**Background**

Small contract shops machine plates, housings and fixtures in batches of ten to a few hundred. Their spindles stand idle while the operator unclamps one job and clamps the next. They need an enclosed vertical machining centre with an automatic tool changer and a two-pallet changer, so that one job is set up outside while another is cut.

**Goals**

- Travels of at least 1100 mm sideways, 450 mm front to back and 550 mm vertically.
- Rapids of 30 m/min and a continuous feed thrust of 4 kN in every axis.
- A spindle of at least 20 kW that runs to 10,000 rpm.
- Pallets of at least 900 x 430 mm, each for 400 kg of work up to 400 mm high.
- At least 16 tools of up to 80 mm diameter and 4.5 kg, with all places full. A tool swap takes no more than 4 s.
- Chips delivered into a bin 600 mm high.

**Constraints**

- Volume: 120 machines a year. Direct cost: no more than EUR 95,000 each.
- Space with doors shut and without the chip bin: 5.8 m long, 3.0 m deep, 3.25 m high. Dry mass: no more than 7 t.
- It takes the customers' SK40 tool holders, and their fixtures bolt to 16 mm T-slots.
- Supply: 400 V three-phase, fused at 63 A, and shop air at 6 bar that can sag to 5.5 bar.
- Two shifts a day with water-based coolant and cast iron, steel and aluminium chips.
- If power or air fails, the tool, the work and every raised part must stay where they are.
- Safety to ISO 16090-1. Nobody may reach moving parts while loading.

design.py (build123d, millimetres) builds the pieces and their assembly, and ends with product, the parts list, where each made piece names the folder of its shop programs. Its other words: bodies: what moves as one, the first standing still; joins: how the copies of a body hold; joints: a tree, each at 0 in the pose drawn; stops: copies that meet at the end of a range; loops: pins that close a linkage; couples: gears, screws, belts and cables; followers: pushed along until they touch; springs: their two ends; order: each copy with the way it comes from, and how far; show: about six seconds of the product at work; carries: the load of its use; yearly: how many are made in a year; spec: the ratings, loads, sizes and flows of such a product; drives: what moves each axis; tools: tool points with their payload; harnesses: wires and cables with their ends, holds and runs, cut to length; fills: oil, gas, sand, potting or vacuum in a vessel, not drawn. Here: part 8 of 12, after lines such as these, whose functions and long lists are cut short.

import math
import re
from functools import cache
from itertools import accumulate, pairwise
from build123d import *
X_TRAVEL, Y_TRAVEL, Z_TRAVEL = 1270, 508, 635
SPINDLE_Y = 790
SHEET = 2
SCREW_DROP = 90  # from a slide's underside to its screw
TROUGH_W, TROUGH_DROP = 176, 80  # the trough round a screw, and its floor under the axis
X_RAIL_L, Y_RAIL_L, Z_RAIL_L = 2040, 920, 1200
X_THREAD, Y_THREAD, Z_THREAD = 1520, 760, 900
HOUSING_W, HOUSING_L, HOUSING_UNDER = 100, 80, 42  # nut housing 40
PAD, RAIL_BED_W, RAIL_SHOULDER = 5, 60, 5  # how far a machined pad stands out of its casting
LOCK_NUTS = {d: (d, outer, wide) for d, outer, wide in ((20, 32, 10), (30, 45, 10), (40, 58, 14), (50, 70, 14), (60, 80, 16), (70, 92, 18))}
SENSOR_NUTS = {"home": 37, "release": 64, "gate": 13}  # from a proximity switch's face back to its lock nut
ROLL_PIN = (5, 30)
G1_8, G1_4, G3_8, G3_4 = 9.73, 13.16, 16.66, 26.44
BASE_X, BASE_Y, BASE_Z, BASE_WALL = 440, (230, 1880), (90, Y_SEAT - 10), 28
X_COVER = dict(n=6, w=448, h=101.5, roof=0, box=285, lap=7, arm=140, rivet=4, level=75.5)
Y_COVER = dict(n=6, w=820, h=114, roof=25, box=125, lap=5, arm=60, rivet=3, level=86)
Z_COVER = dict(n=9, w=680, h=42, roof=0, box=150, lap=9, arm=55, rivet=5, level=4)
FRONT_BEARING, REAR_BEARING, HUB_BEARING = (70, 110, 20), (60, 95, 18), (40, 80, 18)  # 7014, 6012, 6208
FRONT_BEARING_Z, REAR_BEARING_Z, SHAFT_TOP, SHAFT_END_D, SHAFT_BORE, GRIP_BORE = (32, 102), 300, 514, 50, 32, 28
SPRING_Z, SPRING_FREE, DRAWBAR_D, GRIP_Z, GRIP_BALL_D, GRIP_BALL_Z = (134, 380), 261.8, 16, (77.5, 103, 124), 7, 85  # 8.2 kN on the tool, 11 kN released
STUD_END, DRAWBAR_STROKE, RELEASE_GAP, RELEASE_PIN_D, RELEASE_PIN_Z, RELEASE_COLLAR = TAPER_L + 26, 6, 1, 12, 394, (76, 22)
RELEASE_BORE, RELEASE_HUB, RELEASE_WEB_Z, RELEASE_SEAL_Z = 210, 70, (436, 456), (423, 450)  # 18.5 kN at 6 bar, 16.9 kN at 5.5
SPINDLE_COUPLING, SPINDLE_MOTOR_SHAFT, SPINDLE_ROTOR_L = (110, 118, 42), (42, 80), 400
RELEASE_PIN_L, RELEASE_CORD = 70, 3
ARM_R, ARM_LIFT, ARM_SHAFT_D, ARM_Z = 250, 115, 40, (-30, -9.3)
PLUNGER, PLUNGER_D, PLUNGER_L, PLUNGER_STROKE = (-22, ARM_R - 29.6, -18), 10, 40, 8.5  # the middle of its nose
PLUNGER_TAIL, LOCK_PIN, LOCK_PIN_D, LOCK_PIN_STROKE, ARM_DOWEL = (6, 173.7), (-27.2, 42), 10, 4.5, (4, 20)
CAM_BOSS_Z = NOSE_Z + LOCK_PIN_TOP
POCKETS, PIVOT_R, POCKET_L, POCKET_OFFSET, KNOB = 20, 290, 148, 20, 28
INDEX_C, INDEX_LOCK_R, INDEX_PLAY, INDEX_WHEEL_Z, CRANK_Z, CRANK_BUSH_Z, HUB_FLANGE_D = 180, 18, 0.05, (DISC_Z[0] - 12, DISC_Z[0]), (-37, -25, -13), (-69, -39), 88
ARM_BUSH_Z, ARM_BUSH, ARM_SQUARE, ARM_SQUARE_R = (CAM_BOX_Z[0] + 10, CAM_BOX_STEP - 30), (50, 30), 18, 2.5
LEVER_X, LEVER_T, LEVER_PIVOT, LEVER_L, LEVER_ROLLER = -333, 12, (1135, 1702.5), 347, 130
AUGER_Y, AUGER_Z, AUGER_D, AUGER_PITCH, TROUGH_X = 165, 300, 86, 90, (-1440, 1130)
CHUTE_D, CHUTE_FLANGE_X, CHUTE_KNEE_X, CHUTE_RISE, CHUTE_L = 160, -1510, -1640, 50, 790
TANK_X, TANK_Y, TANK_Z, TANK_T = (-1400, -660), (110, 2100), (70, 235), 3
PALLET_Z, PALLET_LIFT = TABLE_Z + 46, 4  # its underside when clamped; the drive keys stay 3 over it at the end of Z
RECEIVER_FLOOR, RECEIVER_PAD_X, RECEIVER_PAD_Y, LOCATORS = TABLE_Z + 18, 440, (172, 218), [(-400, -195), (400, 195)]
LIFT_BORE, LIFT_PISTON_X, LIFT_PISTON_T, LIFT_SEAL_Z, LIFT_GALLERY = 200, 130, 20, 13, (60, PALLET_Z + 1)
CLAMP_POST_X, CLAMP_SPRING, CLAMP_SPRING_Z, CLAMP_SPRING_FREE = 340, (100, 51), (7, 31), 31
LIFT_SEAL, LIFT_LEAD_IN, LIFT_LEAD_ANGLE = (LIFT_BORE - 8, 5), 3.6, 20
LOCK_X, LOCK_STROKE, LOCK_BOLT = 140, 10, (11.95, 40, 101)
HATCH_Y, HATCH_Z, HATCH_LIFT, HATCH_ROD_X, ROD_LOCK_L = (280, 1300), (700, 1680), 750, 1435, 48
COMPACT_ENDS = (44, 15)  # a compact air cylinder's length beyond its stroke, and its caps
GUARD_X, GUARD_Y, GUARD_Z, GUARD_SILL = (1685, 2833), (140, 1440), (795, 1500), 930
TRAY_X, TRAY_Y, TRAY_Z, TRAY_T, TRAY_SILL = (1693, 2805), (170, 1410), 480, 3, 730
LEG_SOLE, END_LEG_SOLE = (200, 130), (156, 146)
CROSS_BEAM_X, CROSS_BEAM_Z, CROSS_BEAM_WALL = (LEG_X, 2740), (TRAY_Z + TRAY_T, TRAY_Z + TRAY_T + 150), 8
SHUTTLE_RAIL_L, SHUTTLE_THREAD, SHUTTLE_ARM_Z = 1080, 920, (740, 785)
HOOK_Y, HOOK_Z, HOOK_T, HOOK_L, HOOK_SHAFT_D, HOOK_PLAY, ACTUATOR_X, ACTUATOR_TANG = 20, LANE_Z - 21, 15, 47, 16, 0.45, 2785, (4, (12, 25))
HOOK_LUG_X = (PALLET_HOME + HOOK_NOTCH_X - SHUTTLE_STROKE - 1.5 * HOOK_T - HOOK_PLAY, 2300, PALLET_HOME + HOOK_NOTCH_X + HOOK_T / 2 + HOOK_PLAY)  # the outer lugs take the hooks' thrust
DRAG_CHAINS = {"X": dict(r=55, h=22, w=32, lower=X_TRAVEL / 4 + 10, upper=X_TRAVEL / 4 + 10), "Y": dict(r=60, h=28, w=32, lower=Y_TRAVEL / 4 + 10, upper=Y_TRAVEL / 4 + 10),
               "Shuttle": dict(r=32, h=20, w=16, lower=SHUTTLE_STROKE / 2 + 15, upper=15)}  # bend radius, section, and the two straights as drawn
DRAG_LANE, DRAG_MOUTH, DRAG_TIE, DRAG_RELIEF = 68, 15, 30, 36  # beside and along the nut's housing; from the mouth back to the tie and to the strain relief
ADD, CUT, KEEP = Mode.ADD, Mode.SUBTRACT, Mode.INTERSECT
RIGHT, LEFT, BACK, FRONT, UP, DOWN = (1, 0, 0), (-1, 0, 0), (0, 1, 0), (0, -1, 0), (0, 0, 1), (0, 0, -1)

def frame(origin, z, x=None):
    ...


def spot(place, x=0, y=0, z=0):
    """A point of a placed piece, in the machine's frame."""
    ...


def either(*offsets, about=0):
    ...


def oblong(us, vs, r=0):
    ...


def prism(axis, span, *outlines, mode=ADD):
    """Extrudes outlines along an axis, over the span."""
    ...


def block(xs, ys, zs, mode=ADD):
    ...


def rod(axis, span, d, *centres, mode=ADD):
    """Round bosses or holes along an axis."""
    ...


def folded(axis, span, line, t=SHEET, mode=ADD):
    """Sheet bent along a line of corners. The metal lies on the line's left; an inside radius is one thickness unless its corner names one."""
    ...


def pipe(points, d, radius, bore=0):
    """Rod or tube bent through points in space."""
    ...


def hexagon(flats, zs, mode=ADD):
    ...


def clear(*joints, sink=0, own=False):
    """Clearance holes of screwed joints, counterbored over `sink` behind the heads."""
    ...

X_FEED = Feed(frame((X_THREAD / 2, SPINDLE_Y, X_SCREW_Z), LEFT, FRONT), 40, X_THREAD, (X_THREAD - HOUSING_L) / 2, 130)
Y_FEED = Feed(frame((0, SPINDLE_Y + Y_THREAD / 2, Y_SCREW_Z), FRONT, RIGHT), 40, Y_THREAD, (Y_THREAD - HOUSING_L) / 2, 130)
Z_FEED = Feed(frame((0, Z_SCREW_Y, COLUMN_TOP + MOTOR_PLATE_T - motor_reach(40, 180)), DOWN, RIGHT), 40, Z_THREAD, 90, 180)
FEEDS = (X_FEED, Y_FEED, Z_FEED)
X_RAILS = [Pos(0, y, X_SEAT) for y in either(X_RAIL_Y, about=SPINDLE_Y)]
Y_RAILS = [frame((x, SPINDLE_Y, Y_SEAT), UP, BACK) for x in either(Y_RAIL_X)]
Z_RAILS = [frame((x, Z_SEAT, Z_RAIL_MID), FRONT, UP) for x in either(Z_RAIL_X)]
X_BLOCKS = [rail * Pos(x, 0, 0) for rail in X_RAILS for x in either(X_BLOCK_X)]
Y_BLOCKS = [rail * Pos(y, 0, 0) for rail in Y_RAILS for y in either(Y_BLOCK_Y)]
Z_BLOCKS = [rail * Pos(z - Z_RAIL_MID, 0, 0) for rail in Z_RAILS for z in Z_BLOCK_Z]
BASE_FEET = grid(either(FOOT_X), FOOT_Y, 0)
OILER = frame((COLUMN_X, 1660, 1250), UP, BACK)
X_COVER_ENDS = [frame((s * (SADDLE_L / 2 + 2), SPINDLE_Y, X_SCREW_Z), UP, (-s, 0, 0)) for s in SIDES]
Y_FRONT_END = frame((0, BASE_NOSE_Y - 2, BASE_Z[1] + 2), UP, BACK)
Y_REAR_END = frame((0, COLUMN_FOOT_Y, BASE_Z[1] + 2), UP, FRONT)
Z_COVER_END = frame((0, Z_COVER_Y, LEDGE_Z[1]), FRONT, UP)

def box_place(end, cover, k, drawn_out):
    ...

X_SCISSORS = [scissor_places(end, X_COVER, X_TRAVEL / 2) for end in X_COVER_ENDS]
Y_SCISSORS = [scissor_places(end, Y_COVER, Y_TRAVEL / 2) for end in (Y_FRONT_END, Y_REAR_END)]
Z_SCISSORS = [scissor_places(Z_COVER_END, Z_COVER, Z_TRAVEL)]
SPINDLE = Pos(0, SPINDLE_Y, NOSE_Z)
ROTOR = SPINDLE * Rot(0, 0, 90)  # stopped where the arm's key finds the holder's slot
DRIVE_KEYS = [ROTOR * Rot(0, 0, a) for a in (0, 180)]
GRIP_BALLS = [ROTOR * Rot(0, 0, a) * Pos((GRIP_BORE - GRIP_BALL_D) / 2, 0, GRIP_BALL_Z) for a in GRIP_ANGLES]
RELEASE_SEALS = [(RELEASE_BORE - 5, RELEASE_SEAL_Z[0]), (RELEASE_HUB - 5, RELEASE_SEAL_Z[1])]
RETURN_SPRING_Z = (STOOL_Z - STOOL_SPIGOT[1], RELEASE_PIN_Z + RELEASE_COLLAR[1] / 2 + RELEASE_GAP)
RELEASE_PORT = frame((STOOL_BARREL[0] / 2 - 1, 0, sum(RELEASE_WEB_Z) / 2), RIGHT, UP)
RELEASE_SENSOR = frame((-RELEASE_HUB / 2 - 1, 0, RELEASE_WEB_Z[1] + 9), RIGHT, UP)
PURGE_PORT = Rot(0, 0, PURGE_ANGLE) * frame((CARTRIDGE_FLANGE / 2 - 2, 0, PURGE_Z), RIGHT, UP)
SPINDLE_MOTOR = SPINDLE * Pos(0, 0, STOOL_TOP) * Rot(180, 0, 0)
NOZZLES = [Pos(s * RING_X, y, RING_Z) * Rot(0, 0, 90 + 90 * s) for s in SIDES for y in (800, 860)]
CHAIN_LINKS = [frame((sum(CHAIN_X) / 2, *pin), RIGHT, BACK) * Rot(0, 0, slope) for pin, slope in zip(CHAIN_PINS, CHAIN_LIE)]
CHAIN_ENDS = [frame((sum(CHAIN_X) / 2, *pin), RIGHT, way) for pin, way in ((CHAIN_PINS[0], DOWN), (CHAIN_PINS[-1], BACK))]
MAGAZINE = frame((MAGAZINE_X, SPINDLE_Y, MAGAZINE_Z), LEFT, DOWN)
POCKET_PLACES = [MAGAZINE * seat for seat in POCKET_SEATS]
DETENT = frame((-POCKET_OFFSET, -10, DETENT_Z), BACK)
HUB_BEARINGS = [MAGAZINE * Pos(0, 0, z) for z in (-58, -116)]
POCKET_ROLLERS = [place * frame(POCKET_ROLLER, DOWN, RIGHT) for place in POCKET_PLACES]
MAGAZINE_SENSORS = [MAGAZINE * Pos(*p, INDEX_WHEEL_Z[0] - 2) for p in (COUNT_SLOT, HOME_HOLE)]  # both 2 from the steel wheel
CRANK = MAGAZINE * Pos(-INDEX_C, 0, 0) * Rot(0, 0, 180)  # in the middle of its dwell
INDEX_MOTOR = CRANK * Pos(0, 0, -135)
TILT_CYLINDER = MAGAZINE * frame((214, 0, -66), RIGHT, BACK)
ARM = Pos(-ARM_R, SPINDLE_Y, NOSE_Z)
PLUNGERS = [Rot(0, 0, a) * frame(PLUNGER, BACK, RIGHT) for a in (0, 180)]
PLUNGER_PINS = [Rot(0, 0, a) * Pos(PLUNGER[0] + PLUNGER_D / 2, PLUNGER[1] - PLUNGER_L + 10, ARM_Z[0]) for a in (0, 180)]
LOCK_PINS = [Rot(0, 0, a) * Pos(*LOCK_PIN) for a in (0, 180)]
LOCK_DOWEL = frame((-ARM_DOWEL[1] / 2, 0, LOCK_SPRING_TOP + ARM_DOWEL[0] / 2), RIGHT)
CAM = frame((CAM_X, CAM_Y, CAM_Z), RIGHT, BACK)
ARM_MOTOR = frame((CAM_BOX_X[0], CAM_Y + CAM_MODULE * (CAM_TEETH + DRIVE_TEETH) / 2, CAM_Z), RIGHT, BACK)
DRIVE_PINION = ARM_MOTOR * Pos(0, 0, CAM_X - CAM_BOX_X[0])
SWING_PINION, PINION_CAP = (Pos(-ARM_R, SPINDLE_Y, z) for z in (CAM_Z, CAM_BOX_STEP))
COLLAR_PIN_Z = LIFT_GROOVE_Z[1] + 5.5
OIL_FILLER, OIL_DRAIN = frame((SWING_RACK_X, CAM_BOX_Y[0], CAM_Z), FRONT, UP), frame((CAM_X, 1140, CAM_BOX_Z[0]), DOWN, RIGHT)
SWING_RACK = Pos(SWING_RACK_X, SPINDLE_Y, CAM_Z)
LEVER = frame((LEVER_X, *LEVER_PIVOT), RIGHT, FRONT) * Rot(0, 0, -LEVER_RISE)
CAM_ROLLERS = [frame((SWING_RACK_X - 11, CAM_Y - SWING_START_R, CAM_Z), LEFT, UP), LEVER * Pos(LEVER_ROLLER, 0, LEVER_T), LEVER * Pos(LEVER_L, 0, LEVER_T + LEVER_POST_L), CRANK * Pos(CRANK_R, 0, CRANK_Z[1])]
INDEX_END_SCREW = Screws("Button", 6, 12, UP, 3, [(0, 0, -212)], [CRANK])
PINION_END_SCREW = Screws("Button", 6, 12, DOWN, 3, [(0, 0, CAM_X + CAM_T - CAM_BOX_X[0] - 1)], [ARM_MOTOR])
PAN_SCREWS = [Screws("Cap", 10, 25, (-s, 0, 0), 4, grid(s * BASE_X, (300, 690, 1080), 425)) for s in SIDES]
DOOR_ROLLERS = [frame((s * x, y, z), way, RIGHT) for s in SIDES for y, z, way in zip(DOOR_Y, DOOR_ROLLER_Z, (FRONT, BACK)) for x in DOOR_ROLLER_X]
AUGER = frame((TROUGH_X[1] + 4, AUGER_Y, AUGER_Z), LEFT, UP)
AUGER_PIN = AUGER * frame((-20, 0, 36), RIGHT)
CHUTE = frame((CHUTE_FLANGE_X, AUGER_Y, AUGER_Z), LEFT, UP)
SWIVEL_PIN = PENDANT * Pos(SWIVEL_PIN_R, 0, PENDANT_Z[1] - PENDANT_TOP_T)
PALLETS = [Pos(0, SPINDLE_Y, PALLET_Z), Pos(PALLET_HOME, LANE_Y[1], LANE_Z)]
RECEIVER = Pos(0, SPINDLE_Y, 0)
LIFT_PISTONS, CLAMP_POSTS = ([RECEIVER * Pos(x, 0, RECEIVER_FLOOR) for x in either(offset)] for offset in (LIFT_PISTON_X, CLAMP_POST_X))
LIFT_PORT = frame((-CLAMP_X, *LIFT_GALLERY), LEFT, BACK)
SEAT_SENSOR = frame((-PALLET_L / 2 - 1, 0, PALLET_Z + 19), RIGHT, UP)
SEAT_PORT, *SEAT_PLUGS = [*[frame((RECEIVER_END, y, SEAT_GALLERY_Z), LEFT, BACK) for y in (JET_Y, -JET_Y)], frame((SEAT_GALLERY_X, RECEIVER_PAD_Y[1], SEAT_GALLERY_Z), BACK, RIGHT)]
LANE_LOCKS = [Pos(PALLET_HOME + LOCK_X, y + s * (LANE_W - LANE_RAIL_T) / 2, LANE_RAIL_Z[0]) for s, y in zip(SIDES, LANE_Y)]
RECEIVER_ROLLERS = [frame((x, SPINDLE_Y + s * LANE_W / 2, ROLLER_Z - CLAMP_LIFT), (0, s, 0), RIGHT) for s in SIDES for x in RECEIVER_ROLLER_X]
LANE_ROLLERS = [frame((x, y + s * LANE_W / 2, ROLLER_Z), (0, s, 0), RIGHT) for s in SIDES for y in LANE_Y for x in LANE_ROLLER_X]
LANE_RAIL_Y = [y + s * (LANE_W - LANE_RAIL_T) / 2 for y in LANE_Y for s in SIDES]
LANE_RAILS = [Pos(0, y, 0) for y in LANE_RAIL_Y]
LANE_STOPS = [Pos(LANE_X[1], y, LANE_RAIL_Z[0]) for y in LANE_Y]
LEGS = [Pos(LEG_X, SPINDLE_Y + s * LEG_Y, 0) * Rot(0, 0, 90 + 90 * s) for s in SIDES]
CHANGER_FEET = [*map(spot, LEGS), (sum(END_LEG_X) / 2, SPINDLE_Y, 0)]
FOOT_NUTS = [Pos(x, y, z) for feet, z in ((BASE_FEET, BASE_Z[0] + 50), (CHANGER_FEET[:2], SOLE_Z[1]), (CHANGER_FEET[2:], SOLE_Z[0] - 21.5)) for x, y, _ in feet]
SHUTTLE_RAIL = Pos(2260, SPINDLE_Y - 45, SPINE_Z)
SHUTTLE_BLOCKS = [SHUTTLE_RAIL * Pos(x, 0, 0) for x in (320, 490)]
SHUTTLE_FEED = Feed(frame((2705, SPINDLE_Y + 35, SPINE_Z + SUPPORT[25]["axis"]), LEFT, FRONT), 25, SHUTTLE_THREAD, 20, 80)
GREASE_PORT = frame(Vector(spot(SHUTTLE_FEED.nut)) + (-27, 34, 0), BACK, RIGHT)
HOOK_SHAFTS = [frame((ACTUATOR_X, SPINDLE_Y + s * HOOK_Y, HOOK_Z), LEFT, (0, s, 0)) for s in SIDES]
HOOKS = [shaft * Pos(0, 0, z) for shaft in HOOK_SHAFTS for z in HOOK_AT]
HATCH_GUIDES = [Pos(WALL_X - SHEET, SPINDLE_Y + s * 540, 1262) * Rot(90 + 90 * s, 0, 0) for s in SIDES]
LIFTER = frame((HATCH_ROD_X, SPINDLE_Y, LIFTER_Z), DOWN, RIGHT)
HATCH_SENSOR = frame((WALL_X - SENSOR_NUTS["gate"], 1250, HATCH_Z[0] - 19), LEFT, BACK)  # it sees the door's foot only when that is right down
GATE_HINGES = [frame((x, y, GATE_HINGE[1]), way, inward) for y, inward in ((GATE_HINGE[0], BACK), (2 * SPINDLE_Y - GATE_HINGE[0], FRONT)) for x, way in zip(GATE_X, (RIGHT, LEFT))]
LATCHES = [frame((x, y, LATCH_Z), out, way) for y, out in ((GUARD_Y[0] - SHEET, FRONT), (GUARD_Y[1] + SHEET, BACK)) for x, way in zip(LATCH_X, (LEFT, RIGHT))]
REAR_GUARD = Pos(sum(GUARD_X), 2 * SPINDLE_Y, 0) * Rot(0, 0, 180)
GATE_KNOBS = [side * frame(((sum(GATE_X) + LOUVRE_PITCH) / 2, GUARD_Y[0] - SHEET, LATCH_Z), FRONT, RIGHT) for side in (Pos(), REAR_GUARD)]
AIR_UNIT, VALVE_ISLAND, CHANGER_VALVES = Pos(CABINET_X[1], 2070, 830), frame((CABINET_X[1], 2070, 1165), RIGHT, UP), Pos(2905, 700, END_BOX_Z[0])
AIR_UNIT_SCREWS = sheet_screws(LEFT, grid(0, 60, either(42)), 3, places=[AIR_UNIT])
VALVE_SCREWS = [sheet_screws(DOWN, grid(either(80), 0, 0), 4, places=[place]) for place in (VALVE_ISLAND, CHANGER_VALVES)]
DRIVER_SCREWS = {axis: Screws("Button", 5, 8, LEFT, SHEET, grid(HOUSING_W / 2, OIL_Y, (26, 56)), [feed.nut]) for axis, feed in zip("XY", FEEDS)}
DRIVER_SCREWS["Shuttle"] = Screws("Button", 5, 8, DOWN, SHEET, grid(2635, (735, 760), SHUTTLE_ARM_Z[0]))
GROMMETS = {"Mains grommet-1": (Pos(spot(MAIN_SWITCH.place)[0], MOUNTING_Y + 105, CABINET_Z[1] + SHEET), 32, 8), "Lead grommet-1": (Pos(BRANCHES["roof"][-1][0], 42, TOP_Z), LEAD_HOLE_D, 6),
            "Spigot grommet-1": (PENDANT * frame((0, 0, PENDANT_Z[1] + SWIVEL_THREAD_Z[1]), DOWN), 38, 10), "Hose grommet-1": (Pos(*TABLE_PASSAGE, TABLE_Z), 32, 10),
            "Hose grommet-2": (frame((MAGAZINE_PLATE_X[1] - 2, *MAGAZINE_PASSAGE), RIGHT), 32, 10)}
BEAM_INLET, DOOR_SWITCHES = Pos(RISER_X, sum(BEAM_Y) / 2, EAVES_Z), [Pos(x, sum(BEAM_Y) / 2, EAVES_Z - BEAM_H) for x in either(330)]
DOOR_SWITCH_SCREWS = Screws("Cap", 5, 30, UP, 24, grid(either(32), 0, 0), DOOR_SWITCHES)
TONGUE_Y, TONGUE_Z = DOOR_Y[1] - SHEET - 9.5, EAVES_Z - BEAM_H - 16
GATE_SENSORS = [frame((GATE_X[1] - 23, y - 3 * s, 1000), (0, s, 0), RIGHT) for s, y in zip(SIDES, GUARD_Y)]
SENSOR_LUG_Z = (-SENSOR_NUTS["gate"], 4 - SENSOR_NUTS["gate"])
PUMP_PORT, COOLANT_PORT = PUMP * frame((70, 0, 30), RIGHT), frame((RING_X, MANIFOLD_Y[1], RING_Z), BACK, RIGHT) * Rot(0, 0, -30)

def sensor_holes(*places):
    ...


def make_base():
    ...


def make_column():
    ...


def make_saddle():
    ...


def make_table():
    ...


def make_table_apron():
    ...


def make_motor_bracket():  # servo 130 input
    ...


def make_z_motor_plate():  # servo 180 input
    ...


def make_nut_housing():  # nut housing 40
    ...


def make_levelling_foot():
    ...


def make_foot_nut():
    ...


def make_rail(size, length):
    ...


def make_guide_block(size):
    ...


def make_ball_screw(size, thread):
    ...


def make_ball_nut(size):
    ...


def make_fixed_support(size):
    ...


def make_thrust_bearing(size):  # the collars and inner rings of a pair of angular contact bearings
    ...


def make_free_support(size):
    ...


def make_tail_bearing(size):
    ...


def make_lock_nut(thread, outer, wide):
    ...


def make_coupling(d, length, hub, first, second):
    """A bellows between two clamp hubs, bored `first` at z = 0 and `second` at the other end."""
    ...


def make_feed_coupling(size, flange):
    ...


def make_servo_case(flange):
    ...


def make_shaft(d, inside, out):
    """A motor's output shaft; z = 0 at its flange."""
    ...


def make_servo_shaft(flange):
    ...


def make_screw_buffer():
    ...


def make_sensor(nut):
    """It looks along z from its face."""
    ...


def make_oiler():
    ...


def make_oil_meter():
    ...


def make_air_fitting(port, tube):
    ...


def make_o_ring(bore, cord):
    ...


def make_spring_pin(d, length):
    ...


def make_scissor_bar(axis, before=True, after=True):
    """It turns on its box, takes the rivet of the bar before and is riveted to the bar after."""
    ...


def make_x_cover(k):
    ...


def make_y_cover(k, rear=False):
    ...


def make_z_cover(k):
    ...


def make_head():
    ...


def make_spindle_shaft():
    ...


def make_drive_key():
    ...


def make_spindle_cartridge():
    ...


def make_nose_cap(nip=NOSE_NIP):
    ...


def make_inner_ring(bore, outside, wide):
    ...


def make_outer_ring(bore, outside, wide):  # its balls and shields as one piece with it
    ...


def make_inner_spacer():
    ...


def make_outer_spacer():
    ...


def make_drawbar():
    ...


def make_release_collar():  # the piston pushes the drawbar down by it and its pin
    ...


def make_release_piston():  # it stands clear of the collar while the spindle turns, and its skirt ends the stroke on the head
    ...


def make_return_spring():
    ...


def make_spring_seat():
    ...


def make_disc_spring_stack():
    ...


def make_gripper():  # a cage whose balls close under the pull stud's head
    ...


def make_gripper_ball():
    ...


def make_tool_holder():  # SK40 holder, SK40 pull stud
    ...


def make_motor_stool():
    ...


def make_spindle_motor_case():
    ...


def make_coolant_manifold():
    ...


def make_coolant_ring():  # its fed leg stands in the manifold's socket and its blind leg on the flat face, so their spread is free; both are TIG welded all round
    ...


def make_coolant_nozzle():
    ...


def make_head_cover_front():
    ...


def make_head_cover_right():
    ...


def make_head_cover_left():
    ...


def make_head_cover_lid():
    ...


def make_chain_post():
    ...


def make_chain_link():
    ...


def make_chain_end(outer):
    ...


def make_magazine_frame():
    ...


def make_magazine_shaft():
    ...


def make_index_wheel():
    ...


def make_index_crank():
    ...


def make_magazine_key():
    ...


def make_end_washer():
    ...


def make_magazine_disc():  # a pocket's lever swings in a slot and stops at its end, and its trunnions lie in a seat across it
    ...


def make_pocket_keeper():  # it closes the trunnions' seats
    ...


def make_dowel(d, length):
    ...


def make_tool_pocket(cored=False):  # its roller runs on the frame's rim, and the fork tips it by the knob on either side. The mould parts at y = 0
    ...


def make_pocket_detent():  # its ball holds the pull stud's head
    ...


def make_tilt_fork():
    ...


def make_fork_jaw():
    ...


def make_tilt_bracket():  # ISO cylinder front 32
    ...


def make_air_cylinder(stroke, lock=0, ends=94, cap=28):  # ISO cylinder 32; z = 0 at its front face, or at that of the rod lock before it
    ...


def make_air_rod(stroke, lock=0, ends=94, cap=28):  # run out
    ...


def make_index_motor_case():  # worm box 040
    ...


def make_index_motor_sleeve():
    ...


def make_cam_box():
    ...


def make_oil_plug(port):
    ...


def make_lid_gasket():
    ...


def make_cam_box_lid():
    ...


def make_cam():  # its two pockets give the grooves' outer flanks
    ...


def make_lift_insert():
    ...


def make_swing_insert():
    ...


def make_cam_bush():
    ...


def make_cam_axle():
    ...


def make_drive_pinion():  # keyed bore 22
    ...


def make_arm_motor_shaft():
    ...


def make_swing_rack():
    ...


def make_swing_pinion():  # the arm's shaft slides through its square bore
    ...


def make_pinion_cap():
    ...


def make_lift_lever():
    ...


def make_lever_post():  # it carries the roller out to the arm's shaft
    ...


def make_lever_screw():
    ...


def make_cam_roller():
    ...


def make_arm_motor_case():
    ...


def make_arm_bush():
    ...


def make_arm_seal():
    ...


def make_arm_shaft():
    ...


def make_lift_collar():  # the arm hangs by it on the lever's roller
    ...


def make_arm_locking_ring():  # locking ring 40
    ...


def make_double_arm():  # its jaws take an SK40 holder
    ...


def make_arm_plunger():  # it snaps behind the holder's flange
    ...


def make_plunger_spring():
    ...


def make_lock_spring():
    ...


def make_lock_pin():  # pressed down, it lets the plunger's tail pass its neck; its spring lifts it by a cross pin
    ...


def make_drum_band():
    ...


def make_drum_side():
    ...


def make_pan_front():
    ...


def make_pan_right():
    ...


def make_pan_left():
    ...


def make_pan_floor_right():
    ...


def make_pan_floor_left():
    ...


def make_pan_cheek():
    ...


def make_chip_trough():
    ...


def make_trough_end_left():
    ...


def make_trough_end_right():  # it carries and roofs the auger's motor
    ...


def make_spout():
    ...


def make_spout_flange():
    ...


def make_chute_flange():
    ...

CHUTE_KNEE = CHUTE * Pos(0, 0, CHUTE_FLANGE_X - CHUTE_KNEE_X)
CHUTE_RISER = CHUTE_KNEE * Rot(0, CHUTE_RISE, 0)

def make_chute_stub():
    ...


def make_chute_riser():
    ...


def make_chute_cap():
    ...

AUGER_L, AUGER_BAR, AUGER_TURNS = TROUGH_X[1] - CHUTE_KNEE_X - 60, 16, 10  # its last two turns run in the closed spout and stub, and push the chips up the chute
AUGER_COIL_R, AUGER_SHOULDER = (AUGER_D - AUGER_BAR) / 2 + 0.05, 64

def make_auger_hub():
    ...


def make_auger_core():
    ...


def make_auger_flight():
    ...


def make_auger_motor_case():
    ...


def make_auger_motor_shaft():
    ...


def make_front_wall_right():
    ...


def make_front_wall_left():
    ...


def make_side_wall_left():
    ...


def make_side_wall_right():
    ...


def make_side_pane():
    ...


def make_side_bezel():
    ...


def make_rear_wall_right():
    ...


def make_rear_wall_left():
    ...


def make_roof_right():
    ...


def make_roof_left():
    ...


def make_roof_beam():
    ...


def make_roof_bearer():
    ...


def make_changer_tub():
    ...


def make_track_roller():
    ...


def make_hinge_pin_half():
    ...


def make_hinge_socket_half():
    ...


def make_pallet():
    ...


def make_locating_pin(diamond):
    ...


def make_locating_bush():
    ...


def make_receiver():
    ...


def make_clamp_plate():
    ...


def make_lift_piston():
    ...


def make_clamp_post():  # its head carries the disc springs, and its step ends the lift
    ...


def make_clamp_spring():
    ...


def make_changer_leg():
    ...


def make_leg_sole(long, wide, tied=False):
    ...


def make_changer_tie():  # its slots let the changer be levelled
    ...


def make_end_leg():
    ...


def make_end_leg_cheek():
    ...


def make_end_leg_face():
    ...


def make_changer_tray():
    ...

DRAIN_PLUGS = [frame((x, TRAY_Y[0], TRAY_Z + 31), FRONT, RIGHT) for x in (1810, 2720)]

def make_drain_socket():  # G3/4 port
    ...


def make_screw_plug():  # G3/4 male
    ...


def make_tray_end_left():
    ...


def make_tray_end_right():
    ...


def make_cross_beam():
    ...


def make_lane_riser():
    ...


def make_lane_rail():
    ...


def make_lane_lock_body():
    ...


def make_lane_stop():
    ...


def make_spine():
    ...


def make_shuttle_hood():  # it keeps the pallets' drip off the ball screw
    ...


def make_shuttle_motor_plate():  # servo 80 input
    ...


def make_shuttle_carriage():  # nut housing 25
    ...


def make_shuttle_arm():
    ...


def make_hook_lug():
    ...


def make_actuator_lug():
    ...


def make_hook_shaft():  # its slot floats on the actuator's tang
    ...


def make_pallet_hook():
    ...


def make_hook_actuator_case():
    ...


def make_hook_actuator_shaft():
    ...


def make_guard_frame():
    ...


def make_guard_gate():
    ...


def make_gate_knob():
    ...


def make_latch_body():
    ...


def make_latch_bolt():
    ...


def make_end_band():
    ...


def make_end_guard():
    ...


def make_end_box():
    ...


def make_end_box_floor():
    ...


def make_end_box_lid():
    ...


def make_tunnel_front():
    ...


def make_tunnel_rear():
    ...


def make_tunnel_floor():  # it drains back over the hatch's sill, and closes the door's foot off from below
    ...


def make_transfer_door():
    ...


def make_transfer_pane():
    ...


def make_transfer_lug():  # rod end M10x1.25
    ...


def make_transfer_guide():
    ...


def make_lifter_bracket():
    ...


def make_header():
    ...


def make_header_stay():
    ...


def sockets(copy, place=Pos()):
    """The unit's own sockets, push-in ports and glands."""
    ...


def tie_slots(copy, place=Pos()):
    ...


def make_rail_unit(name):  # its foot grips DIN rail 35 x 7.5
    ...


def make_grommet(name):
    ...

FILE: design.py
def make_chain_driver(axis, feed):  # on the side of the nut's housing
    level = 2 * DRAG_CHAINS[axis]["r"] + DRAG_CHAINS[axis]["h"] + 1 - TROUGH_DROP - PAD
    with BuildPart() as driver:
        folded("Z", (DRAG_MOUTH - 15, DRAG_MOUTH + 51), [(HOUSING_W / 2, SCREW_DROP - 2), (HOUSING_W / 2, level), (DRAG_LANE + 16, level)])
        tie_slots(f"{axis} chain driver-1", feed.nut)
        clear(DRIVER_SCREWS[axis], own=True)
    return driver.part


def make_shuttle_chain_driver():
    with BuildPart() as driver:
        prism("Z", (SHUTTLE_ARM_Z[0], SHUTTLE_ARM_Z[0] + SHEET), oblong((2615, 2675), (SPINDLE_Y - 94, SPINDLE_Y - 20), 4))
        tie_slots("Shuttle chain driver-1")
        clear(DRIVER_SCREWS["Shuttle"])
    return driver.part


def make_air_unit():
    with BuildPart() as unit:
        block((0, AIR_UNIT_SCREWS.grip), (45, 75), either(52))
        prism("Y", (-30, 150), oblong((0, 75), either(30), 6))
        rod("Z", (-150, 85), 46, (40, 120))  # filter bowl and regulator knob
        rod("X", (75, 92), 40, (120, 0))  # gauge
        rod("X", (75, 110), 14, (60, 0))  # plug for the shop's air
        sockets("Air unit-1", AIR_UNIT)
        clear(AIR_UNIT_SCREWS, own=True)
    return unit.part


def make_valve_island(name, place):
    with BuildPart() as island:
        block(either(88), either(15), (0, 4))
        prism("Z", (0, 75), oblong(either(70), either(30), 4))
        sockets(f"{name}-1", place)
        clear(VALVE_SCREWS[0], own=True)
    return island.part


@cache
def make_door_switch():
    _, y, z = spot(DOOR_SWITCHES[0].inverse(), 0, TONGUE_Y, TONGUE_Z)
    with BuildPart() as switch:
        prism("Z", (-30, 0), oblong(either(45), (y - 16, 28), 4))
        block(either(45), either(2.5, about=y), either(9, about=z), CUT)
        clear(DOOR_SWITCH_SCREWS, sink=6, own=True)
    return switch.part


@cache
def make_door_tongue():  # the switch's bolt drops into its window
    x = spot(DOOR_SWITCHES[1])[0] + 10
    with BuildPart() as tongue:
        prism("Y", either(1.5), [(x, -8, 4), (x + 65, -8, 4), (x + 65, 50, 4), (x + 40, 50, 4), (x + 40, 8, 3), (x, 8, 4)])
        prism("Y", either(1.5), oblong((x + 8, x + 20), either(4), 1), mode=CUT)
    return tongue.part


@cache
def make_sensor_lug():
    root = GUARD_X[1] - SHEET - spot(GATE_SENSORS[0])[0]
    with BuildPart() as lug:
        prism("Z", SENSOR_LUG_Z, [(-15, -15, 8), (root - 50, -15), (root, -45), (root, 45), (root - 50, 15), (-15, 15, 8)])
        sensor_holes(Pos())
    return lug.part


def make_strainer():  # it hangs in the tank under the trough's drain slots
    (left, right), top = TANK_X, TANK_Z[1]
    with BuildPart() as sieve:
        folded("Y", (TANK_Y[0], TANK_Y[0] + 220), [(left, top), (left + 22, top), (left + 22, top - 40), (right - 22, top - 40), (right - 22, top), (right, top)])
        prism("Z", (top - 40, top - 30), *[oblong((x, x + 3), (TANK_Y[0] + 20, TANK_Y[0] + 200)) for x in range(left + 50, right - 50, 22)], mode=CUT)
    return sieve.part


def make_coolant_elbow():
    with BuildPart() as elbow:
        hexagon(22, (0, 7))
        rod("Z", (-9, 0), G3_8)
        rod("Z", (-9, 7), 11, mode=CUT)
        pipe([(0, 0, 7), (0, 0, 28), (30, 0, 28)], 15, 14, 11)
    return elbow.part


# ---------------------------------------------------------------- the assembly


def at_each(places, piece, shift=Pos()):
    return [place * shift * piece for place in places]


def on_feeds(where, piece, feeds=FEEDS):
    return [getattr(feed, where) * piece for feed in feeds]


def x_covers(k):
    return [box_place(end, X_COVER, k, X_TRAVEL / 2) * make_x_cover(k) for end in X_COVER_ENDS]


def y_covers(k):
    return [box_place(end, Y_COVER, k, Y_TRAVEL / 2) * make_y_cover(k) for end in (Y_FRONT_END, Y_REAR_END)]


def z_cover(k):
    return box_place(Z_COVER_END, Z_COVER, k, Z_TRAVEL) * make_z_cover(k)


def scissor_bars(axis, linkages, which, **ends):
    return [place * make_scissor_bar(axis, **ends) for places in linkages for place in places[which]]


def in_spindle(z):
    return SPINDLE * Pos(0, 0, z)


def on_rail(unit):
    return unit.place * make_rail_unit(unit.copy[:-2])


def in_hole(name):
    return GROMMETS[name][0] * make_grommet(name)


FIRST_BAR, LOWER_BARS, UPPER_BARS, LAST_BAR = slice(1), slice(1, -1, 2), slice(2, -1, 2), slice(-1, None)
TURNED_OVER = Rot(180, 0, 0)

if __name__ == "__main__":
    assembly = Compound(children=[
        make_base(),  # Base-1
        make_column(),  # Column-1
        make_saddle(),  # Saddle-1
        make_table(),  # Table-1
        make_table_apron(),  # Table apron-1
        make_z_motor_plate(),  # Z motor plate-1
        *[Pos(*p) * make_levelling_foot() for p in BASE_FEET + CHANGER_FEET],  # Levelling foot
        *at_each(FOOT_NUTS, make_foot_nut()),  # Foot nut
        *at_each(X_RAILS, make_rail(35, X_RAIL_L)),  # X rail
        *at_each(Y_RAILS, make_rail(35, Y_RAIL_L)),  # Y rail
        *at_each(Z_RAILS, make_rail(35, Z_RAIL_L)),  # Z rail
        *at_each(X_BLOCKS + Y_BLOCKS + Z_BLOCKS, make_guide_block(35)),  # Feed block
        X_FEED.screw * make_ball_screw(40, X_THREAD),  # X screw-1
        Y_FEED.screw * make_ball_screw(40, Y_THREAD),  # Y screw-1
        Z_FEED.screw * make_ball_screw(40, Z_THREAD),  # Z screw-1
        *on_feeds("nut", make_ball_nut(40)),  # Feed nut
        *on_feeds("nut", make_nut_housing()),  # Nut housing
        *on_feeds("nut", make_oil_meter()),  # Oil meter
        *on_feeds("screw", make_fixed_support(40)),  # Feed fixed support
        *on_feeds("screw", make_thrust_bearing(40)),  # Feed thrust bearing
        *on_feeds("tail", make_free_support(40)),  # Feed free support
        *on_feeds("tail", make_tail_bearing(40)),  # Feed tail bearing
        *on_feeds("lock_nut", make_lock_nut(*LOCK_NUTS[30])),  # Feed lock nut
        *at_each([*[feed.sensor for feed in FEEDS], *MAGAZINE_SENSORS, RECEIVER * SEAT_SENSOR], make_sensor(SENSOR_NUTS["home"])),  # Home sensor
        *[place * make_screw_buffer() for feed in FEEDS for place in feed.buffers],  # Screw buffer
        *on_feeds("flange", make_motor_bracket(), FEEDS[:2]),  # Motor bracket
        *on_feeds("coupling", make_feed_coupling(40, 130), FEEDS[:2]),  # Feed coupling
        *on_feeds("flange", make_servo_case(130), FEEDS[:2]),  # Feed motor case
        *on_feeds("flange", make_servo_shaft(130), FEEDS[:2]),  # Feed motor shaft
        Z_FEED.coupling * make_feed_coupling(40, 180),  # Z coupling-1
        Z_FEED.flange * make_servo_case(180),  # Z motor case-1
        Z_FEED.flange * make_servo_shaft(180),  # Z motor shaft-1
        OILER * make_oiler(),  # Oiler-1
        *x_covers(0),  # X cover a
        *x_covers(1),  # X cover b
        *x_covers(2),  # X cover c
        *x_covers(3),  # X cover d
        *x_covers(4),  # X cover e
        *x_covers(5),  # X cover f
        *scissor_bars("X", X_SCISSORS, FIRST_BAR, before=False),  # X first scissor bar
        *scissor_bars("X", X_SCISSORS, LOWER_BARS),  # X lower scissor bar
        *scissor_bars("X", X_SCISSORS, UPPER_BARS),  # X upper scissor bar
        *scissor_bars("X", X_SCISSORS, LAST_BAR, after=False),  # X last scissor bar
        Y_FRONT_END * make_y_cover(0),  # Y front cover a-1
        Y_REAR_END * make_y_cover(0, rear=True),  # Y rear cover a-1
        *y_covers(1),  # Y cover b
        *y_covers(2),  # Y cover c
        *y_covers(3),  # Y cover d
        *y_covers(4),  # Y cover e
        *y_covers(5),  # Y cover f
        *scissor_bars("Y", Y_SCISSORS, FIRST_BAR, before=False),  # Y first scissor bar
        *scissor_bars("Y", Y_SCISSORS, LOWER_BARS),  # Y lower scissor bar
        *scissor_bars("Y", Y_SCISSORS, UPPER_BARS),  # Y upper scissor bar
        *scissor_bars("Y", Y_SCISSORS, LAST_BAR, after=False),  # Y last scissor bar
        z_cover(0),  # Z cover a-1
        z_cover(1),  # Z cover b-1
        z_cover(2),  # Z cover c-1
        z_cover(3),  # Z cover d-1
        z_cover(4),  # Z cover e-1
        z_cover(5),  # Z cover f-1
        z_cover(6),  # Z cover g-1
        z_cover(7),  # Z cover h-1
        z_cover(8),  # Z cover i-1
        *scissor_bars("Z", Z_SCISSORS, FIRST_BAR, before=False),  # Z first scissor bar
        *scissor_bars("Z", Z_SCISSORS, LOWER_BARS),  # Z lower scissor bar
        *scissor_bars("Z", Z_SCISSORS, UPPER_BARS),  # Z upper scissor bar
        *scissor_bars("Z", Z_SCISSORS, LAST_BAR, after=False),  # Z last scissor bar

        make_head(),  # Head-1
        ROTOR * make_spindle_shaft(),  # Spindle shaft-1
        *at_each(DRIVE_KEYS, make_drive_key()),  # Drive key
        SPINDLE * make_spindle_cartridge(),  # Spindle cartridge-1
        SPINDLE * make_nose_cap(),  # Nose cap-1
        *[in_spindle(z) * make_inner_ring(*FRONT_BEARING) for z in FRONT_BEARING_Z],  # Front bearing inner
        *[in_spindle(z) * make_outer_ring(*FRONT_BEARING) for z in FRONT_BEARING_Z],  # Front bearing outer
        in_spindle(FRONT_BEARING_Z[0] + FRONT_BEARING[2]) * make_inner_spacer(),  # Inner spacer-1
        in_spindle(FRONT_BEARING_Z[0] + FRONT_BEARING[2]) * make_outer_spacer(),  # Outer spacer-1
        in_spindle(FRONT_BEARING_Z[1] + FRONT_BEARING[2]) * make_lock_nut(*LOCK_NUTS[70]),  # Front lock nut-1
        in_spindle(REAR_BEARING_Z) * make_inner_ring(*REAR_BEARING),  # Rear bearing inner-1
        in_spindle(REAR_BEARING_Z) * make_outer_ring(*REAR_BEARING),  # Rear bearing outer-1
        in_spindle(REAR_BEARING_Z + REAR_BEARING[2]) * make_lock_nut(*LOCK_NUTS[60]),  # Rear lock nut-1
        ROTOR * make_drawbar(),  # Drawbar-1
        ROTOR * make_gripper(),  # Gripper-1
        *at_each(GRIP_BALLS, make_gripper_ball()),  # Gripper ball
        in_spindle(SPRING_Z[0]) * TURNED_OVER * make_spring_seat(),  # Spring seat-1
        in_spindle(SPRING_Z[0]) * make_disc_spring_stack(),  # Drawbar spring-1
        ROTOR * make_release_collar(),  # Release collar-1
        ROTOR * frame((-RELEASE_PIN_L / 2, 0, RELEASE_PIN_Z), RIGHT) * make_dowel(RELEASE_PIN_D, RELEASE_PIN_L),  # Release pin-1
        SPINDLE * make_release_piston(),  # Release piston-1
        in_spindle(RELEASE_SEAL_Z[0]) * make_o_ring(RELEASE_SEALS[0][0], RELEASE_CORD),  # Piston seal-1
        in_spindle(RELEASE_SEAL_Z[1]) * make_o_ring(RELEASE_SEALS[1][0], RELEASE_CORD),  # Hub seal-1
        in_spindle(RETURN_SPRING_Z[0]) * make_return_spring(),  # Return spring-1
        SPINDLE * make_motor_stool(),  # Motor stool-1

        SPINDLE * RELEASE_SENSOR * make_sensor(SENSOR_NUTS["release"]),  # Release sensor-1
        SPINDLE * RELEASE_PORT * make_air_fitting(G1_4, 8),  # Release fitting-1
        *at_each((SPINDLE * PURGE_PORT, RECEIVER * LIFT_PORT, RECEIVER * SEAT_PORT), make_air_fitting(G1_8, 6)),  # Air fitting
        in_spindle(SHAFT_TOP - SPINDLE_COUPLING[2]) * make_coupling(*SPINDLE_COUPLING, SHAFT_END_D, SPINDLE_MOTOR_SHAFT[0]),  # Spindle coupling-1
        SPINDLE_MOTOR * make_spindle_motor_case(),  # Spindle motor case-1
        SPINDLE_MOTOR * make_shaft(SPINDLE_MOTOR_SHAFT[0], SPINDLE_ROTOR_L, SPINDLE_MOTOR_SHAFT[1]),  # Spindle motor shaft-1
        ROTOR * make_tool_holder(),  # Tool holder-1
        make_coolant_manifold(),  # Coolant manifold-1
        make_coolant_ring(),  # Coolant ring-1
        COOLANT_PORT * make_coolant_elbow(),  # Coolant elbow-1
        *at_each(NOZZLES, make_coolant_nozzle()),  # Coolant nozzle
        make_head_cover_front(),  # Head cover front-1
        make_head_cover_left(),  # Head cover left-1
        make_head_cover_right(),  # Head cover right-1
        make_head_cover_lid(),  # Head cover lid-1
        make_chain_post(),  # Chain post-1
        *at_each(CHAIN_LINKS, make_chain_link()),  # Chain link
        CHAIN_ENDS[0] * make_chain_end(False),  # Chain head end-1
        CHAIN_ENDS[1] * make_chain_end(True),  # Chain fixed end-1

        make_magazine_frame(),  # Magazine frame-1
        MAGAZINE * make_magazine_shaft(),  # Magazine shaft-1
        MAGAZINE * make_index_wheel(),  # Index wheel-1
        CRANK * make_index_crank(),  # Index crank-1
        CRANK * make_magazine_key(),  # Magazine key-1
        MAGAZINE * make_magazine_disc(),  # Magazine disc-1
        *at_each(HUB_BEARINGS, make_inner_ring(*HUB_BEARING)),  # Hub bearing inner
        *at_each(HUB_BEARINGS, make_outer_ring(*HUB_BEARING)),  # Hub bearing outer
        HUB_BEARINGS[1] * TURNED_OVER * make_lock_nut(*LOCK_NUTS[40]),  # Hub lock nut-1
        *[screw.all[0] * Pos(0, 0, -screw.grip) * make_end_washer() for screw in (INDEX_END_SCREW, PINION_END_SCREW)],  # End washer
        INDEX_MOTOR * make_index_motor_case(),  # Index motor case-1
        INDEX_MOTOR * make_index_motor_sleeve(),  # Index motor sleeve-1
        MAGAZINE * make_pocket_keeper(),  # Pocket keeper-1
        *at_each(POCKET_PLACES, make_tool_pocket()),  # Tool pocket
        *at_each(POCKET_PLACES, make_pocket_detent(), DETENT),  # Pocket detent
        *at_each((AUGER_PIN, SWIVEL_PIN), make_dowel(8, 40)),  # Dowel pin
        make_tilt_bracket(),  # Tilt bracket-1
        TILT_CYLINDER * Rot(0, 0, 90) * make_air_cylinder(2 * KNOB, ROD_LOCK_L, *COMPACT_ENDS),  # Tilt cylinder-1
        TILT_CYLINDER * make_air_rod(2 * KNOB, ROD_LOCK_L, *COMPACT_ENDS),  # Tilt rod-1
        MAGAZINE * make_tilt_fork(),  # Tilt fork-1
        MAGAZINE * make_fork_jaw(),  # Fork jaw-1
        make_cam_box(),  # Cam box-1
        make_lid_gasket(),  # Lid gasket-1
        make_cam_box_lid(),  # Cam box lid-1
        CAM * make_cam(),  # Cam-1
        CAM * make_lift_insert(),  # Lift insert-1
        CAM * make_swing_insert(),  # Swing insert-1
        *at_each((CAM, CRANK * Pos(0, 0, CRANK_BUSH_Z[0])), make_cam_bush()),  # Cam bush
        CAM * make_cam_axle(),  # Cam axle-1
        *at_each(CAM_ROLLERS + POCKET_ROLLERS, make_cam_roller()),  # Cam roller
        ARM_MOTOR * make_arm_motor_case(),  # Arm motor case-1
        ARM_MOTOR * make_arm_motor_shaft(),  # Arm motor shaft-1
        DRIVE_PINION * make_drive_pinion(),  # Drive pinion-1
        SWING_RACK * make_swing_rack(),  # Swing rack-1
        SWING_PINION * make_swing_pinion(),  # Swing pinion-1
        PINION_CAP * make_pinion_cap(),  # Pinion cap-1
        LEVER * make_lift_lever(),  # Lift lever-1
        LEVER * make_lever_screw(),  # Lever screw-1
        LEVER * Pos(LEVER_L, 0, LEVER_T) * make_lever_post(),  # Lever post-1
        *[Pos(-ARM_R, SPINDLE_Y, z) * make_arm_bush() for z in ARM_BUSH_Z],  # Arm bush
        Pos(-ARM_R, SPINDLE_Y, CAM_BOSS_Z) * make_arm_seal(),  # Arm seal-1
        ARM * make_arm_shaft(),  # Arm shaft-1
        ARM * make_lift_collar(),  # Lift collar-1
        *at_each([*[hook * Rot(90, 0, 0) for hook in HOOKS], ARM * frame((0, 0, COLLAR_PIN_Z), RIGHT)], make_spring_pin(*ROLL_PIN)),  # Roll pin
        ARM * make_arm_locking_ring(),  # Arm locking ring-1
        ARM * make_double_arm(),  # Double arm-1
        *[ARM * place * make_arm_plunger() for place in PLUNGERS],  # Arm plunger
        *[ARM * place * Pos(0, 0, -PLUNGER_L) * TURNED_OVER * make_plunger_spring() for place in PLUNGERS],  # Plunger spring
        *[ARM * place * make_dowel(*ARM_DOWEL) for place in (*PLUNGER_PINS, *[pin * LOCK_DOWEL for pin in LOCK_PINS])],  # Plunger pin
        *[ARM * place * make_lock_pin() for place in LOCK_PINS],  # Lock pin
        *[ARM * place * Pos(0, 0, ARM_Z[1]) * make_lock_spring() for place in LOCK_PINS],  # Lock spring
        make_drum_band(),  # Drum band-1
        make_drum_side(),  # Drum side-1

        RECEIVER * make_receiver(),  # Receiver-1
        RECEIVER * Pos(*LOCATORS[0], PALLET_Z) * make_locating_pin(False),  # Round pin-1
        RECEIVER * Pos(*LOCATORS[1], PALLET_Z) * make_locating_pin(True),  # Diamond pin-1
        *at_each([*[RECEIVER * place for place in SEAT_PLUGS], GREASE_PORT], make_oil_plug(G1_8)),  # Gallery plug
        RECEIVER * make_clamp_plate(),  # Clamp plate-1
        *at_each(LIFT_PISTONS, make_lift_piston()),  # Lift piston
        *at_each(LIFT_PISTONS, make_o_ring(*LIFT_SEAL), Pos(0, 0, LIFT_SEAL_Z)),  # Lift seal
        *at_each(CLAMP_POSTS, make_clamp_post()),  # Clamp post
        *at_each(CLAMP_POSTS, make_clamp_spring(), Pos(0, 0, CLAMP_SPRING_Z[0])),  # Clamp spring
        *at_each(PALLETS, make_pallet()),  # Pallet
        *[pallet * Pos(*p) * make_locating_bush() for pallet in PALLETS for p in LOCATORS],  # Locating bush
        *at_each(DOOR_ROLLERS + RECEIVER_ROLLERS + LANE_ROLLERS, make_track_roller()),  # Track roller
        *[Pos(x, SPINDLE_Y, 0) * make_cross_beam() for x in CROSS_BEAM_X],  # Cross beam
        *[Pos(x, y, 0) * make_lane_riser() for x in CROSS_BEAM_X for y in LANE_RAIL_Y],  # Lane riser
        *at_each(LANE_RAILS, make_lane_rail()),  # Lane rail
        *at_each(LANE_STOPS, make_lane_stop()),  # Lane stop
        *at_each(LANE_LOCKS, make_lane_lock_body()),  # Lane lock body
        *at_each(LANE_LOCKS, make_shaft(*LOCK_BOLT)),  # Lane lock bolt
        make_spine(),  # Spine-1
        SHUTTLE_RAIL * make_rail(25, SHUTTLE_RAIL_L),  # Shuttle rail-1
        *at_each(SHUTTLE_BLOCKS, make_guide_block(25)),  # Shuttle block
        SHUTTLE_FEED.screw * make_ball_screw(25, SHUTTLE_THREAD),  # Shuttle screw-1
        SHUTTLE_FEED.nut * make_ball_nut(25),  # Shuttle nut-1
        SHUTTLE_FEED.screw * make_fixed_support(25),  # Shuttle fixed support-1
        SHUTTLE_FEED.screw * make_thrust_bearing(25),  # Shuttle thrust bearing-1
        SHUTTLE_FEED.tail * make_free_support(25),  # Shuttle free support-1
        SHUTTLE_FEED.tail * make_tail_bearing(25),  # Shuttle tail bearing-1
        SHUTTLE_FEED.lock_nut * make_lock_nut(*LOCK_NUTS[20]),  # Shuttle lock nut-1
        SHUTTLE_FEED.coupling * make_feed_coupling(25, 80),  # Shuttle coupling-1
        SHUTTLE_FEED.flange * make_shuttle_motor_plate(),  # Shuttle motor plate-1
        SHUTTLE_FEED.flange * make_servo_case(80),  # Shuttle motor case-1
        SHUTTLE_FEED.flange * make_servo_shaft(80),  # Shuttle motor shaft-1
        make_shuttle_carriage(),  # Shuttle carriage-1
        make_shuttle_arm(),  # Shuttle arm-1
        make_shuttle_hood(),  # Shuttle hood-1
        *[Pos(x, SPINDLE_Y, HOOK_Z) * make_hook_lug() for x in HOOK_LUG_X],  # Hook lug
        Pos(ACTUATOR_X, SPINDLE_Y, HOOK_Z) * make_actuator_lug(),  # Actuator lug-1
        *at_each(HOOK_SHAFTS, make_hook_shaft()),  # Hook shaft
        *at_each(HOOKS, make_pallet_hook()),  # Pallet hook
        *at_each(HOOK_SHAFTS, make_hook_actuator_case()),  # Hook actuator case
        *at_each(HOOK_SHAFTS, make_hook_actuator_shaft()),  # Hook actuator shaft
        make_changer_tray(),  # Changer tray-1
        make_tray_end_left(),  # Tray end left-1
        make_tray_end_right(),  # Tray end right-1
        *at_each(DRAIN_PLUGS, make_drain_socket(), Pos(0, 0, -TRAY_T) * TURNED_OVER),  # Drain socket
        *at_each([*DRAIN_PLUGS, OIL_FILLER, OIL_DRAIN], make_screw_plug()),  # Screw plug
        *at_each(LEGS, make_changer_leg()),  # Changer leg
        *at_each(LEGS, make_leg_sole(*LEG_SOLE, tied=True)),  # Leg sole
        make_end_leg(),  # End leg-1
        make_end_leg_cheek(),  # End leg cheek-1
        make_end_leg_face(),  # End leg face-1
        Pos(*CHANGER_FEET[2]) * make_leg_sole(*END_LEG_SOLE),  # End leg sole-1
        *at_each((Pos(), REAR_GUARD), make_guard_frame()),  # Guard frame
        *at_each((Pos(), REAR_GUARD), make_guard_gate()),  # Guard gate
        *at_each(GATE_HINGES, make_hinge_pin_half()),  # Hinge pin half
        *at_each(GATE_HINGES, make_hinge_socket_half()),  # Hinge socket half
        *at_each(GATE_KNOBS, make_gate_knob()),  # Gate knob
        *at_each(LATCHES, make_latch_body()),  # Latch body
        *at_each(LATCHES, make_latch_bolt()),  # Latch bolt
        *at_each(GATE_SENSORS, make_sensor_lug()),  # Sensor lug
        *at_each([*GATE_SENSORS, HATCH_SENSOR], make_sensor(SENSOR_NUTS["gate"])),  # Gate sensor
        make_end_band(),  # End band-1
        make_end_guard(),  # End guard-1
        make_end_box(),  # End box-1
        make_end_box_floor(),  # End box floor-1
        make_end_box_lid(),  # End box lid-1
        make_tunnel_front(),  # Tunnel front-1
        make_tunnel_rear(),  # Tunnel rear-1
        make_tunnel_floor(),  # Tunnel floor-1
        make_changer_tie(),  # Changer tie-1
        make_transfer_door(),  # Transfer door-1
        make_transfer_pane(),  # Transfer pane-1
        make_transfer_lug(),  # Transfer lug-1
        *at_each(HATCH_GUIDES, make_transfer_guide()),  # Transfer guide
        make_lifter_bracket(),  # Lifter bracket-1
        LIFTER * make_air_cylinder(HATCH_LIFT, ROD_LOCK_L),  # Door cylinder-1
        LIFTER * make_air_rod(HATCH_LIFT, ROD_LOCK_L),  # Door rod-1
        make_header(),  # Header-1
        make_header_stay(),  # Header stay-1

        make_pan_front(),  # Pan front-1
        make_pan_left(),  # Pan left-1
        make_pan_right(),  # Pan right-1
        make_pan_floor_left(),  # Pan floor left-1
        make_pan_floor_right(),  # Pan floor right-1
        *[Pos(x, 0, 0) * make_pan_cheek() for x in either(BASE_X + PAN_SCREWS[0].grip / 2)],  # Pan cheek
        make_chip_trough(),  # Chip trough-1
        make_trough_end_left(),  # Trough end left-1
        make_trough_end_right(),  # Trough end right-1
        frame((TROUGH_X[0] - SHEET, AUGER_Y, AUGER_Z), LEFT) * make_spout(),  # Spout-1
        CHUTE * make_spout_flange(),  # Spout flange-1
        CHUTE * make_chute_flange(),  # Chute flange-1
        CHUTE_KNEE * make_chute_stub(),  # Chute stub-1
        CHUTE_RISER * make_chute_riser(),  # Chute riser-1
        CHUTE_RISER * Pos(0, 0, CHUTE_L) * make_chute_cap(),  # Chute cap-1
        AUGER * make_auger_hub(),  # Auger hub-1
        AUGER * Pos(0, 0, AUGER_SHOULDER) * make_auger_core(),  # Auger core-1
        *[AUGER * Pos(0, 0, AUGER_SHOULDER + k * AUGER_TURNS * AUGER_PITCH) * make_auger_flight() for k in range(3)],  # Auger flight
        AUGER * make_auger_motor_case(),  # Auger motor case-1
        AUGER * make_auger_motor_shaft(),  # Auger motor shaft-1
        make_front_wall_left(),  # Front wall left-1
        make_front_wall_right(),  # Front wall right-1
        make_side_wall_left(),  # Side wall left-1
        make_side_wall_right(),  # Side wall right-1
        make_side_pane(),  # Side pane-1
        make_side_bezel(),  # Side bezel-1
        make_rear_wall_left(),  # Rear wall left-1
        make_rear_wall_right(),  # Rear wall right-1
        make_roof_left(),  # Roof left-1
        make_roof_right(),  # Roof right-1
        make_roof_beam(),  # Roof beam-1
        make_roof_bearer(),  # Roof bearer-1
        make_changer_tub(),  # Changer tub-1
